**To:** Design
**Subject:** Kick-off, push-to-connect union for 1/4 inch tube

Machine builders and laboratories who run air, inert gas or vacuum through plastic tube need to join two lengths without tools, and part them again. We want a straight push-to-connect tube union that hangs in the line.

**What it must fit**
- Nylon and polyethylene tube, 6.25 to 6.45 mm outside diameter, cut square, pushed in from either end at any roll angle.

**Use**
- Vacuum to 15 bar steady. Many lines also pulse from 0 to 10 bar with every machine cycle.
- -10 to 70 °C, indoors, wiped with mild detergent or 70% ethanol.
- On nylon tube at room temperature, the grip holds three times the pressure thrust at 15 bar. Softer or hotter tube may be derated, but tell us by how much.
- Clear passage of at least 4 mm.
- Pushing a tube in takes no more than 35 N.
- Freeing the grip takes fingers only, and no more than 10 N. A careless hand, at 80 N, must not spoil the grip.
- Nothing may come loose in the user's hand.

**Size**
- No longer than 40 mm, no thicker than 15 mm, no heavier than 20 g, so that it does not drag on the tube.

**Business**
- 200,000 a year, at a factory cost of 1.80 USD or less.
- The maker is a small-fittings factory. Its budget covers two dedicated production tools for this product; simple bench tools are no problem.
- Assembly is by hand at plain benches. No step may depend on lining pieces up by roll angle.

## Design

## What the line does to the union

Pressure tries to blow each tube out. At 15 bar the thrust is 1.5 MPa × π/4 × 6.35² = 48 N, so the grip must hold 143 N. I rate the union at 20.6 bar (about 300 psi) to leave margin:

- tube on the grip: 2.06 × 31.7 mm² = 65 N
- seal on whatever backs it: 2.06 × π/4 × (9.15² − 6.35²) = 70 N
- both together on the retaining piece: 135 N

The hand adds up to 80 N the other way. Both ends do the same job, so one body carries two equal sets of pieces.

## Choices that shape the layout

| Question | Chosen | Alternative | Why the alternative loses |
|---|---|---|---|
| Grip | Toothed spring ring | Smooth split collet | At a friction of 0.25 it must squeeze the tube with 143 / 0.25 = 570 N, and polyethylene creeps |
| Ring's rim | Loose, free to dish | Clamped | The teeth would bend at 2.4% strain; hard strip springs back from about 0.7% |
| Seal pocket | Open step, closed by a washer | Groove cut in the bore | A 9.6 mm O-ring must be folded through a 6.6 mm bore, 400,000 times a year |
| Closing the stack | Lip crimped onto a sleeve | Threaded sleeve | Four threads per union, and a locking step |
| Body | Turned brass | Moulded plastic | A third production tool, and no lip to crimp |

From the middle outward, each half stacks up as tube stop at 0.5 mm, seal from 2.5 to 5.0, washer to 8.0, ring and its play to 8.3, sleeve to 14.0, button stroke to 15.0 and flange to 17.1. The union is 2 × 17.1 = 34.2 mm long.

## Teeth that bite but let go

The ring is 0.15 mm stainless strip, 10.4 mm across, with eight teeth bent inward by 50°. Their tips are 1.6 mm wide and form a 5.9 mm circle, 0.45 mm under the tube. They cover 8 × 1.6 / (π × 6.35) = 64% of its circumference.

Release needs a circle of about 6.7 mm, or 0.4 mm more radius. With a clamped rim, a tooth 2.2 mm long must deflect 0.4 / sin 50° = 0.52 mm: 1.5 × 0.15 × 0.52 / 2.2² = 2.4% strain. With a free rim the whole ring turns inside out a little, by about 0.29 rad, and the hoop strain is 0.29 × 0.075 / 4.8 = 0.45%. So the ring gets 0.15 mm of end play. The sleeve's face is relieved by 14° outside 9.3 mm, where the dishing rim rises about 0.15 mm.

Under a pull the ring rocks on that 9.3 mm edge. From edge to tip is 2.15 mm, and the tube's surface lies 1.475 mm inside the edge, so each tooth stands at acos(1.475 / 2.15) = 47° to the ring's plane. A pull outward therefore swings the tips into the tube. The washer's funnel has its edge at the same 9.3 mm, so the seal's 70 N passes straight through the rim and hardly bends the necks.

## Sealing a tube that varies by 0.2 mm

A standard 6.07 × 1.78 mm O-ring sits in a 9.15 mm gland. The squeeze is 21% on a nominal tube, 19% on the smallest and 24% on the largest. More would seal no better and would raise the push-in force. The ring fills about 72% of the 2.5 mm wide gland.

The washer's 6.6 mm bore leaves 0.125 mm a side round the tube, which keeps the O-ring from extruding into the teeth. Vacuum draws it against the body's step instead. The tube goes 3.25 mm past the O-ring's centre before it stops on the shoulder round the 4.8 mm passage.

## A button with no preload on the teeth

A nose that leaned on the teeth would keep them from biting. The button therefore has 0.4 mm of free travel in an empty socket, then 0.6 mm in which its 7.3 mm nose wedges the teeth open. The flange then lands on the sleeve. That stop protects the ring: 80 N on the 5.0 mm² of the sleeve's end face that lies outside its broken edge is 16 MPa, which acetal bears. That edge and the flange's root fillet are both 0.15 mm, so the flat faces meet first even with the button pushed over. A 0.25 mm fillet on a 0.1 mm edge would touch about 0.01 mm too soon with the button centred, and at least 0.05 mm with it pushed over.

The teeth push the button back, so there is no return spring to buy. Beyond that it floats. Two barbs in the sleeve's groove keep it in, with 0.325 mm of catch a side. The groove runs all round, so the button snaps in at any roll angle.

## Holding it all with a thin lip

The sleeve seats on a 45° step in the body. The step takes the crimping force, so the ring's play does not depend on it. The lip is 0.35 mm thick and closes at 25° a side. At 135 N its mean axial stress is 135 / (π × 11.25 × 0.35) = 11 MPa. Bending adds to this; I estimate 85 MPa in all.

## Two tools, and bar for the rest

The budget goes to the two pieces that cutting cannot make cheaply: the ring and the button.

| Piece | Per union | Material | Process | What it asks of the shape |
|---|---|---|---|---|
| Body | 1 | Brass CW617N, nickel plated | Turned in two chuckings, tumbled | Bores widen toward each mouth; a brass that bears a light crimp |
| O-ring | 2 | NBR | Bought | A standard size |
| Back-up washer | 2 | Brass C360 | Turned, tumbled | Funnel open to a boring bar; flat seal side |
| Grab ring | 2 | Stainless spring steel 301 | Progressive die, passivated | Bend radius of 4 thicknesses; burr side bites |
| Retaining sleeve | 2 | Brass C360, nickel plated | Turned, tumbled, barrel plated | Square groove, plain cone |
| Release button | 2 | Acetal | Injection moulded | Draft; two slides for slots and barbs |

## Building it from one side, then the other

1. Stand the body in a nest and seat an O-ring.
2. Drop in the washer, spigot first, then the grab ring, teeth inward.
3. Push the sleeve onto its seat and close the lip with a conical die.
4. Snap the button through the sleeve.
5. Turn the body over and repeat, then leak-test.

Every seat is round, so nothing needs lining up by roll angle.

## Against the brief

| Target | Verdict |
|---|---|
| Tube 6.25 to 6.45 mm | Met: narrowest rigid bore that the tube passes is 6.6 mm, or 6.5 mm with the button's at the bottom of its ±0.1 mm |
| 40 mm long, 15 mm thick | Met: 34.2 mm with the buttons out, 12.7 mm |
| 20 g | Met: body 11 g + two sets of 2.4 g = 16 g |
| 4 mm passage | Met: 4.8 mm |
| Vacuum to 15 bar | To be tested; hoop stress at the gland is 2.06 × 9.15 / (2 × 1.775) = 5 MPa at 20.6 bar |
| Pulses to 10 bar | To be tested; the ring is estimated at 0.5 to 0.6 of its fatigue limit |
| Grip of 143 N on nylon | To be tested; estimated 215 N |
| Derating stated | Missed for polyethylene at 70 °C, which grips less and needs a lower figure of its own, from a pull test at that heat. Otherwise provisional: about 85 N in polyethylene, or in nylon at 93 °C, so 9 bar at the same factor of three; to be tested |
| -10 to 70 °C, wiping | To be tested; the materials are chosen for -18 to 93 °C |
| Push-in 35 N | To be tested; estimated peak 25 N |
| Release 10 N | To be tested; estimated 5 N while no pull has buried the teeth |
| 80 N press | To be tested, stop and grip; an even press puts 16 MPa on the stop, a one-sided one more |
| Nothing comes loose | To be tested by a pull on the button; barbs catch 0.25 mm on the worse side with the button pushed over, and the sleeve is crimped |
| Two production tools, no roll alignment | Met: one die, one mould; all seats round |
| 1.80 USD | Not costed; pieces, plating and assembly must be priced and added up before release. Served by the stamped ring, moulded button, crimped lip and absent return spring |

Weak spots that remain:

- At full stroke the corners of the ring's necks are estimated to pass their elastic limit slightly. The stop keeps it from going further, but every full press gets there. Whether the teeth still grip after many presses has to be tested; if not, the necks must be reshaped.
- Pulses to the full 20.6 bar could exceed the ring's fatigue limit with both bearing edges at their worst tolerances. That rating is for steady pressure, and the slip named below must limit pulses to 10 bar.
- A thumb on one side cocks the button by atan(0.15 / 5.5) = 1.6° at the end of its stroke, and opens the teeth less. Whether they still free a 6.45 mm tube has to be worked out before release; if not, the button needs a closer guide.
- Pulling the tube before pressing buries the teeth and jams the release. Line pressure pulls too, with up to 48 N, so the user must first vent the line and push the tube back to its stop. A slip packed with the unions must give these steps and is still to be written, and the 10 N has to be proved in that order on tubes that have held 15 bar. The model that follows settles neither this nor the hot polyethylene figure, and its release also waits for both.
- The barbed tongues strain about 5% as they snap in, once. This needs proving on first mouldings.
- The crimped union cannot be taken apart.

design.py (build123d, millimetres) builds the pieces and their assembly, and ends with product, the parts list, where each made piece names the folder of its shop programs. Its other words: bodies: what moves as one, the first standing still; joins: how the copies of a body hold; joints: a tree, each at 0 in the pose drawn; flexible: thin and springy; stops: copies that meet at the end of a range; order: each copy with the way it comes from, and how far; show: about six seconds of the product at work; stands: false if it is held, hung or bolted down; set: formed after fitting; bends: pressed aside as the other moves; yearly: how many are made in a year; spec: the ratings, loads, sizes and flows of such a product; turn: leaves its place by turning; tolerances: datums, sizes and fits that matter, by piece.

FILE: design.py
"""Straight push-to-connect union for 1/4 inch plastic tube: a body and two equal sets of five pieces."""
from math import cos, pi, radians, sin, tan

from build123d import *


# Each piece is round about its z axis, which points out of the socket. Sizes named _AT count from the body's middle.

# Sockets for 1/4 inch OD thermoplastic tube of 6.25 to 6.45, ISO 14743
TUBE_D, TUBE_BORE = 6.35, 6.6  # the bore of button, washer and body
FLOW_D, STOP_AT = 4.8, 0.5  # passage and tube stop

# O-ring AS568-010: the tube squeezes it 21% against the gland's wall
ORING_BORE, ORING_CORD = 6.07, 1.78
GLAND_D, GLAND_AT, GLAND_W = 9.15, 2.5, 2.5
LEAD_IN, LEAD_ANGLE = 0.5, 25  # at the mouths of gland and tube socket
LEAD_FLARE = 2 * LEAD_IN * tan(radians(LEAD_ANGLE))
ORING_AT = GLAND_AT + GLAND_W / 2

# Body
BARREL_D, BARREL_AT = 12.7, 11.0
LIP_D, LIP_AT, LIP_L, LIP_CROWN = 11.6, 11.4, 1.4, 5.0
OPEN_LIP_L = 1.45  # the lip as turned, before it is crimped
CRIMP_ANGLE = 25
SLEEVE_BORE, SLEEVE_D = 10.9, 10.8
RING_BORE, RING_D = 10.5, 10.4  # the bore, and washer and grab ring in it
CORNER_R, BREAK, CHAMFER = 0.2, 0.15, 0.3  # inside corners and broken edges

# Back-up washer
WASHER_AT, WASHER_L = GLAND_AT + GLAND_W, 3.0
SPIGOT_D, SPIGOT_L, SHOULDER_CHAMFER = 9.05, 1.0, 0.2
FUNNEL_D, WASHER_LAND = 9.3, 0.3  # a cone of 27 degrees a side, its mouth held to +-0.05, and the plain bore behind it
SEAT_AT = WASHER_AT + SPIGOT_L

# Grab ring: a diaphragm spring. Its rim is not clamped: it dishes as the teeth open, and its eight links spring back.
RING_AT, RING_T = WASHER_AT + WASHER_L, 0.15
RING_PLAY = 0.15  # end play between washer and sleeve
RIM_BORE, LINK_R, NECK_W, NECK_R = 9.2, 2.5, 0.9, 0.2  # an octagon with round corners, and a neck on each flat
TEETH, TOOTH_ANGLE, TOOTH_W = 8, 50, 1.6  # backing edge to tip slopes less than the blade, so a pull draws the tips in
GRIP_D = TUBE_D - 0.45  # circle of the free tips, held to +-0.05; the pressed button opens it to 6.7
BEND_R, BEND_K = 4 * RING_T, 0.5
SLANT = radians(TOOTH_ANGLE)
ROOT_R = RIM_BORE / 2 - NECK_R
KNEE_R = ROOT_R - (BEND_R + RING_T) * sin(SLANT)  # where a tooth's bend ends and its blade begins
KNEE_Z = (BEND_R + RING_T) * cos(SLANT) - BEND_R
BEND_L = SLANT * (BEND_R + BEND_K * RING_T)
BLADE_L = (KNEE_R - GRIP_D / 2) / cos(SLANT)
EYE_R = ROOT_R - BEND_L - BLADE_L  # the hole in the flat ring that leaves the tips hollow
TIPS_AT = RING_AT + KNEE_Z - BLADE_L * sin(SLANT)

# Retaining sleeve: its chamfer seats on a 45 degree step of the body, which takes the force of crimping
SLEEVE_AT, NECK_AT, COLLAR_AT, SLEEVE_END_AT = RING_AT + RING_T + RING_PLAY, 12.8, 13.0, 14.0
COLLAR_D, COLLAR_END_D = 10.1, 9.2
GUIDE_D, GROOVE_D, GROOVE_W, LEDGE_AT = 8.55, 9.4, 2.0, 11.1
BACK_D, RELIEF = FUNNEL_D, 0.15  # the backing edge, held to +-0.05, and the room for the dished rim outside it
STEP_AT, STEP_L = SLEEVE_AT + CHAMFER + (SLEEVE_BORE - SLEEVE_D) / 2, (SLEEVE_BORE - RING_BORE) / 2
CRIMP = radians(CRIMP_ANGLE)
CONE_AT = LIP_AT + (SLEEVE_BORE - SLEEVE_D) / 2 / tan(CRIMP)
NECK_D = SLEEVE_BORE - 2 * (NECK_AT - LIP_AT) * tan(CRIMP)

# Release button
STROKE = 1.0
FREE_TRAVEL = 0.4  # before the nose meets the teeth, so that it never keeps them from biting
FLANGE_AT, FLANGE_D, FLANGE_T, FLANGE_R, MOUTH = SLEEVE_END_AT + STROKE, 11.7, 2.1, 0.3, 0.3
STEM_D, STEM_R, SLOT_R = 8.4, BREAK, 0.25  # the root fillet clears the sleeve's broken edge
NOSE_D, NOSE_L = 7.3, 1.4  # its diameter held to +-0.07
BARB_D, BARB_L, BARB_LAND = 9.2, 0.7, 0.15
TONGUE_W, TONGUE_AT, SLOT_W = 2.4, 13.9, 0.6
DRAFT, BORE_DRAFT = 1, 0.5  # the bore is narrowest at the tongues' roots
FACE_AT = FLANGE_AT + FLANGE_T
NOSE_AT = RING_AT + KNEE_Z - (KNEE_R - NOSE_D / 2) * tan(SLANT) + FREE_TRAVEL

AXIS_Z = BARREL_D / 2
SIDES = {1: 1, 2: -1}  # each socket's number, and the way it opens along x


def corners(section, *points):
    """The corners of a half section at the given (radius, height) points."""
    return [section.vertices().sort_by_distance(point)[0] for point in points]


def make_body(crimped=True):
    """The barrel, with a stepped socket at each end and a thin lip that is closed onto the sleeve."""
    wall = (LIP_D - SLEEVE_BORE) / 2
    with BuildPart() as body:
        with BuildSketch(Plane.XZ) as section:
            Polygon(
                (FLOW_D / 2, 0), (BARREL_D / 2, 0), (BARREL_D / 2, BARREL_AT), (LIP_D / 2, LIP_AT),
                (SLEEVE_BORE / 2, LIP_AT), (SLEEVE_BORE / 2, STEP_AT), (RING_BORE / 2, STEP_AT - STEP_L),
                (RING_BORE / 2, SEAT_AT), ((GLAND_D + LEAD_FLARE) / 2, SEAT_AT), (GLAND_D / 2, SEAT_AT - LEAD_IN),
                (GLAND_D / 2, GLAND_AT), ((TUBE_BORE + LEAD_FLARE) / 2, GLAND_AT), (TUBE_BORE / 2, GLAND_AT - LEAD_IN),
                (TUBE_BORE / 2, STOP_AT), (FLOW_D / 2, STOP_AT), align=None)
            fillet(corners(section, (SLEEVE_BORE / 2, STEP_AT), (RING_BORE / 2, SEAT_AT), (GLAND_D / 2, GLAND_AT)), CORNER_R)
            if crimped:
                with BuildLine():
                    inside = PolarLine((SLEEVE_BORE / 2, LIP_AT), LIP_L, 90 + CRIMP_ANGLE)
                    rim = PolarLine(inside @ 1, wall, CRIMP_ANGLE)
                    RadiusArc(rim @ 1, (LIP_D / 2, LIP_AT), LIP_CROWN)
                    Line((LIP_D / 2, LIP_AT), inside @ 0)
                make_face()
            else:
                with Locations((SLEEVE_BORE / 2, LIP_AT)):
                    Rectangle(wall, OPEN_LIP_L, align=Align.MIN)
            mirror(about=Plane.XZ)
        revolve(axis=Axis.Z)
    return body.part


def make_o_ring():
    """A radial seal between the gland's wall and the user's tube; it has end play between body and washer."""
    with BuildPart() as ring:
        Torus((ORING_BORE + ORING_CORD) / 2, ORING_CORD / 2)  # at its free size, though the gland closes it in
    return ring.part


def make_washer():
    """Its spigot closes the gland; its funnel gives the teeth room and leads the tube to the seal.
    Under pressure its funnel's edge bears on the ring opposite the sleeve's backing edge."""
    with BuildPart() as washer:
        with BuildSketch(Plane.XZ) as section:
            Polygon(
                (TUBE_BORE / 2, 0), (SPIGOT_D / 2, 0), (SPIGOT_D / 2, SPIGOT_L), (RING_D / 2, SPIGOT_L),
                (RING_D / 2, WASHER_L), (FUNNEL_D / 2, WASHER_L), (TUBE_BORE / 2, WASHER_LAND), align=None)
            chamfer(corners(section, (RING_D / 2, SPIGOT_L)), SHOULDER_CHAMFER)
            fillet(corners(section, (SPIGOT_D / 2, SPIGOT_L)), CORNER_R)
        revolve(axis=Axis.Z)
    return washer.part


def make_grab_ring():
    """A flat spring rim with wide teeth on narrow necks; they lean toward the tube stop and bite with their sheared tips."""
    blade = Plane((KNEE_R, 0, KNEE_Z), x_dir=(cos(SLANT), 0, sin(SLANT)), z_dir=(-sin(SLANT), 0, cos(SLANT)))
    with BuildPart() as tooth:
        for share in (0, 0.25, 0.5, 0.75, 1):  # the neck widens round the bend
            with BuildSketch(Plane((ROOT_R, 0, -BEND_R), x_dir=(0, 1, 0), z_dir=(cos(share * SLANT), 0, sin(share * SLANT)))):
                with Locations((0, BEND_R)):
                    Rectangle(NECK_W + share * (TOOTH_W - NECK_W), RING_T, align=(Align.CENTER, Align.MIN))
        loft()
        with BuildSketch(blade):
            Rectangle(BLADE_L + EYE_R / 2, TOOTH_W, align=(Align.MAX, Align.CENTER))
            with Locations((-BLADE_L - EYE_R, 0)):
                Circle(EYE_R, mode=Mode.SUBTRACT)
        extrude(amount=-RING_T)
    with BuildPart() as ring:
        with BuildSketch() as rim:
            Circle(RING_D / 2)
            bore = RegularPolygon(RIM_BORE / 2, TEETH, major_radius=False, rotation=180 / TEETH, mode=Mode.SUBTRACT)
            fillet(corners(rim, *bore.vertices()), LINK_R)
            with PolarLocations(ROOT_R, TEETH):
                Rectangle(NECK_R, NECK_W + 2 * NECK_R, align=(Align.MIN, Align.CENTER))
                with GridLocations(0, NECK_W + 2 * NECK_R, 1, 2):
                    Circle(NECK_R, mode=Mode.SUBTRACT)
        extrude(amount=RING_T)
        with PolarLocations(0, TEETH):
            add(tooth.part)
    return ring.part


def make_sleeve():
    """Backs the ring close to the teeth's roots, takes the lip on its cone, and guides the button on both sides of the groove for its barbs."""
    cone, neck, collar, end, ledge = (at - SLEEVE_AT for at in (CONE_AT, NECK_AT, COLLAR_AT, SLEEVE_END_AT, LEDGE_AT))
    with BuildPart() as sleeve:
        with BuildSketch(Plane.XZ) as section:
            Polygon(
                (GUIDE_D / 2, 0), (BACK_D / 2, 0), (SLEEVE_D / 2 - CHAMFER + RELIEF, RELIEF), (SLEEVE_D / 2, CHAMFER),
                (SLEEVE_D / 2, cone), (NECK_D / 2, neck), (COLLAR_D / 2, collar),
                (COLLAR_END_D / 2, end), (GUIDE_D / 2, end), align=None)
            chamfer(corners(section, (GUIDE_D / 2, end)), BREAK)
            with Locations((0, ledge)):
                Rectangle(GROOVE_D / 2, GROOVE_W, align=(Align.MIN, Align.MAX), mode=Mode.SUBTRACT)
        revolve(axis=Axis.Z)
    return sleeve.part


def make_button(slots=True):
    """A flange on a stem whose nose is a closed ring that wedges the teeth open; two barbed tongues snap into the sleeve's groove."""
    nose, barb, root = (at - FLANGE_AT for at in (NOSE_AT, LEDGE_AT, TONGUE_AT))
    draft, bore_draft = tan(radians(DRAFT)), tan(radians(BORE_DRAFT))
    with BuildPart() as button:
        with BuildSketch(Plane.XZ):
            Polygon((STEM_D / 2, barb - BARB_L), (BARB_D / 2, barb - BARB_LAND), (BARB_D / 2, barb), (STEM_D / 2, barb), align=None)
        revolve(axis=Axis.Z)
        Box(FLANGE_D, TONGUE_W, -2 * nose, mode=Mode.INTERSECT)
        with BuildSketch(Plane.XZ) as section:
            Polygon(
                (TUBE_BORE / 2 + (root - nose) * bore_draft, nose), (NOSE_D / 2, nose), (STEM_D / 2, nose + NOSE_L),
                (STEM_D / 2, 0), (FLANGE_D / 2, 0), (FLANGE_D / 2 - FLANGE_T * draft, FLANGE_T), (TUBE_BORE / 2 + MOUTH, FLANGE_T),
                (TUBE_BORE / 2 + (FLANGE_T - MOUTH - root) * bore_draft, FLANGE_T - MOUTH), (TUBE_BORE / 2, root), align=None)
            fillet(corners(section, (FLANGE_D / 2, FLANGE_T)), FLANGE_R)
            fillet(corners(section, (STEM_D / 2, 0)), STEM_R)
        revolve(axis=Axis.Z)
        if slots:
            with BuildSketch(Plane.YZ) as slot:
                with Locations((0, root)):
                    Rectangle(TONGUE_W + 2 * SLOT_W, root - barb + BARB_L + SLOT_W, align=(Align.CENTER, Align.MAX))
                    Rectangle(TONGUE_W, root - barb + BARB_L, align=(Align.CENTER, Align.MAX), mode=Mode.SUBTRACT)
                ends = slot.vertices().group_by(Axis.Y)
                fillet(ends[0] + ends[-1], SLOT_R)
            extrude(amount=FLANGE_D / 2, both=True, mode=Mode.SUBTRACT)
    return button.part


if __name__ == "__main__":
    ends = [Location((0, 0, AXIS_Z), (0, 90 * side, 0)) for side in SIDES.values()]
    o_ring, washer, grab_ring, sleeve, button = make_o_ring(), make_washer(), make_grab_ring(), make_sleeve(), make_button()
    assembly = Compound(children=[
        ends[0] * make_body(),  # Body-1
        *[end * Pos(Z=ORING_AT) * o_ring for end in ends],  # O-ring
        *[end * Pos(Z=WASHER_AT) * washer for end in ends],  # Back-up washer
        *[end * Pos(Z=RING_AT) * grab_ring for end in ends],  # Grab ring
        *[end * Pos(Z=SLEEVE_AT) * sleeve for end in ends],  # Retaining sleeve
        *[end * Pos(Z=FLANGE_AT) * button for end in ends],  # Release button
    ])

RATED_BAR, CELSIUS = 20.6, [-18, 93]
# The thrust of the tube, on the teeth; and of tube and O-ring together, on the sleeve
TUBE_N, THRUST_N = (round(RATED_BAR / 10 * pi * d**2 / 4) for d in (TUBE_D, GLAND_D))
TUBE = "1/4 inch OD tube"
TO_TEETH, TO_SEAL, TO_STOP = (FACE_AT - at for at in (TIPS_AT, ORING_AT, STOP_AT))  # the tube's way in
# One hand holds the barrel; the other grips and moves the user's tube, which is no piece of the union
ON_BARREL = {"grip": "Body-1", "at": [0, 0, AXIS_Z], "source": "worked"}
ON_BUTTON = {"joint": "release 1.slide", "grip": "Release button-1", "at": [FACE_AT, 0, AXIS_Z + (TUBE_BORE + FLANGE_D) / 4],
             "hold": "Body-1", "by": ["Grab ring-1"], "source": "worked"}

product = {
    "name": "Push-to-connect tube union, 1/4 inch",
    "yearly": 200000,
    "pieces": {
        "Body": {"folder": "body", "material": "brass CW617N", "finish": "nickel", "set": True},
        "O-ring": {"bought": f"ORING {ORING_BORE}x{ORING_CORD}", "material": "rubber NBR"},
        "Back-up washer": {"folder": "washer", "material": "brass C360", "finish": "brass"},
        "Grab ring": {"folder": "grab_ring", "material": "stainless spring steel 301", "finish": "stainless steel", "flexible": True},
        "Retaining sleeve": {"folder": "sleeve", "material": "brass C360", "finish": "nickel"},
        "Release button": {"folder": "button", "material": "acetal (POM)", "finish": "#38383a plastic"},
    },
    "bodies": {"body": ["Body-1"], **{f"button {n}": [f"Release button-{n}"] for n in SIDES}},
    "joins": [[copy, f"Retaining sleeve-{n}", how] for n in SIDES
              for copy, how in (("Body-1", "crimp"), (f"Release button-{n}", "snap"))],
    "joints": [{"name": f"release {n}", "type": "turn-slide", "on": "body", "moves": f"button {n}",
                "at": [side * FLANGE_AT, 0, AXIS_Z], "axis": [-side, 0, 0],
                "range": {"slide": [0, STROKE], "turn": [0, 360]}} for n, side in SIDES.items()],
    "stops": [{"joint": f"release {n}.slide", "at": at, "between": [f"Release button-{n}", f"Retaining sleeve-{n}"]}
              for n in SIDES for at in (0, STROKE)],
    "bends": [[f"Grab ring-{n}", f"Release button-{n}"] for n in SIDES],
    # Each lip is crimped once its sleeve is in, before the button is snapped through
    "order": [{"put": ["Body-1"]}] + [
        {"put": [f"{piece}-{n}"], "from": [side, 0, 0], "travel": 15} for n, side in SIDES.items()
        for piece in ("O-ring", "Back-up washer", "Grab ring", "Retaining sleeve", "Release button")],
    "show": [{"move": {f"release {n}.slide": to for n in pressed}, "seconds": 1} for pressed in ([1], [2], [1, 2]) for to in (STROKE, 0)],
    "stands": False,
    # Sizes hold after plating. The open lip is turned to h9, and the 45 degree seat is placed to +-0.03 in body and sleeve.
    "tolerances": {
        "Body": {"general": "ISO 2768-fK", "features": [feature for side in SIDES.values() for feature in (
            {"at": [TUBE_BORE / 2, 0, side * (STOP_AT + 1)], "size": "H11"},
            {"at": [GLAND_D / 2, 0, side * ORING_AT], "size": "H9", "ra": 0.8},
            {"at": [RING_BORE / 2, 0, side * (SEAT_AT + 1)], "size": "H9"},
            {"at": [SLEEVE_BORE / 2, 0, side * (STEP_AT + 1)], "size": "H9"},
            {"at": [GLAND_D / 2 - 0.5, 0, side * GLAND_AT], "place": 0.03},
            {"at": [RING_BORE / 2 - 0.3, 0, side * SEAT_AT], "place": 0.03})]},
        "Back-up washer": {"general": "ISO 2768-fK", "datums": [[RING_D / 2 - 0.3, 0, SPIGOT_L]], "features": [
            {"at": [TUBE_BORE / 2, 0, WASHER_LAND / 2], "size": "H9"},
            {"at": [SPIGOT_D / 2, 0, SPIGOT_L / 2], "size": "h9"},
            {"at": [RING_D / 2, 0, WASHER_L - 1], "size": "h9"},
            {"at": [SPIGOT_D / 2 - 0.5, 0, 0], "place": 0.03},
            {"at": [(RING_D + FUNNEL_D) / 4, 0, WASHER_L], "place": 0.03}]},
        "Grab ring": {"general": "ISO 2768-fK", "features": [{"at": [RING_D / 2, 0, RING_T / 2], "size": [-0.05, 0.05]}]},
        "Retaining sleeve": {"general": "ISO 2768-fK", "datums": [[(GUIDE_D + BACK_D) / 4, 0, 0]], "features": [
            {"at": [SLEEVE_D / 2, 0, 1], "size": "h9"},
            {"at": [GUIDE_D / 2, 0, NECK_AT - SLEEVE_AT], "size": "H9"},
            {"at": [(GUIDE_D + GROOVE_D) / 4, 0, LEDGE_AT - SLEEVE_AT], "place": 0.03},
            {"at": [COLLAR_END_D / 2 - 0.1, 0, SLEEVE_END_AT - SLEEVE_AT], "place": 0.03}]},
        "Release button": {"general": "ISO 2768-fK", "datums": [[FLANGE_D / 2 - 1, 0, 0]], "features": [
            {"at": [0, STEM_D / 2, -2], "size": [-0.07, 0.07]},
            {"at": [0, NOSE_D / 2 - 0.15, NOSE_AT - FLANGE_AT], "place": 0.07}]},
    },
    "spec": {
        "size": [2 * FACE_AT, BARREL_D, BARREL_D], "grams": 16, "bar": RATED_BAR, "range_c": CELSIUS, "celsius": CELSIUS,
        "mates": [["Body-1", TUBE]],  # a tube at each end, which also passes button, ring, washer and O-ring
        "wetted": ["Body-1", "O-ring-1", "O-ring-2"], "meets": ["air"],
        # The user's tubes carry the air from the mouths to beyond the O-rings; only what lies between is under pressure
        "flows": [{"of": "air", "bar": RATED_BAR, "in": [-FLANGE_AT, 0, AXIS_Z], "out": [FLANGE_AT, 0, AXIS_Z], "bore": 4.7}],
        "loads": [{"in": "Body-1", "bar": RATED_BAR}, {"on": "Grab ring-1", "newtons": TUBE_N, "way": [1, 0, 0]},
                  {"on": "Retaining sleeve-1", "newtons": THRUST_N, "way": [1, 0, 0]}, {"joint": "release 1.slide", "newtons": 100}],
        "acts": [
            {"act": "lift", "mate": "bench", **ON_BARREL, "curve": [[0, 0.16], [50, 0.16]]},
            {"act": "push tube in", "mate": TUBE, "from": 0, "to": TO_STOP, **ON_BARREL, "by": ["Grab ring-1", "O-ring-1"],
             "curve": [[0, 0], [TO_TEETH - 0.3, 0], [TO_TEETH + 0.2, 4], [TO_TEETH + 0.4, 2], [TO_SEAL - 0.7, 2], [TO_SEAL - 0.2, 22],
                       [TO_SEAL + 0.5, 11], [TO_STOP - 0.1, 11], [TO_STOP, 25]]},
            {"act": "tug tube", "mate": TUBE, "from": 0, "to": 0.5, **ON_BARREL, "by": ["Grab ring-1", "O-ring-1"],
             "curve": [[0, 0], [0.1, 9], [0.3, 11], [0.5, 20]]},
            {"act": "press release button", "from": 0, "to": STROKE, **ON_BUTTON,
             "curve": [[0, 0], [FREE_TRAVEL, 0], [0.6, 2.8], [STROKE - 0.05, 5], [STROKE, 15]]},
            {"act": "pull tube out, button held", "mate": TUBE, "from": 0, "to": TO_STOP, **ON_BARREL, "by": ["O-ring-1"],
             "curve": [[0, 13], [0.5, 9], [TO_STOP - TO_SEAL, 9], [TO_STOP - TO_SEAL + 0.7, 0], [TO_STOP, 0]]},
            {"act": "let button go", "from": STROKE, "to": FREE_TRAVEL, **ON_BUTTON, "curve": [[STROKE, -1.9], [0.6, -1.4], [FREE_TRAVEL, 0]]},
        ],
    },
}
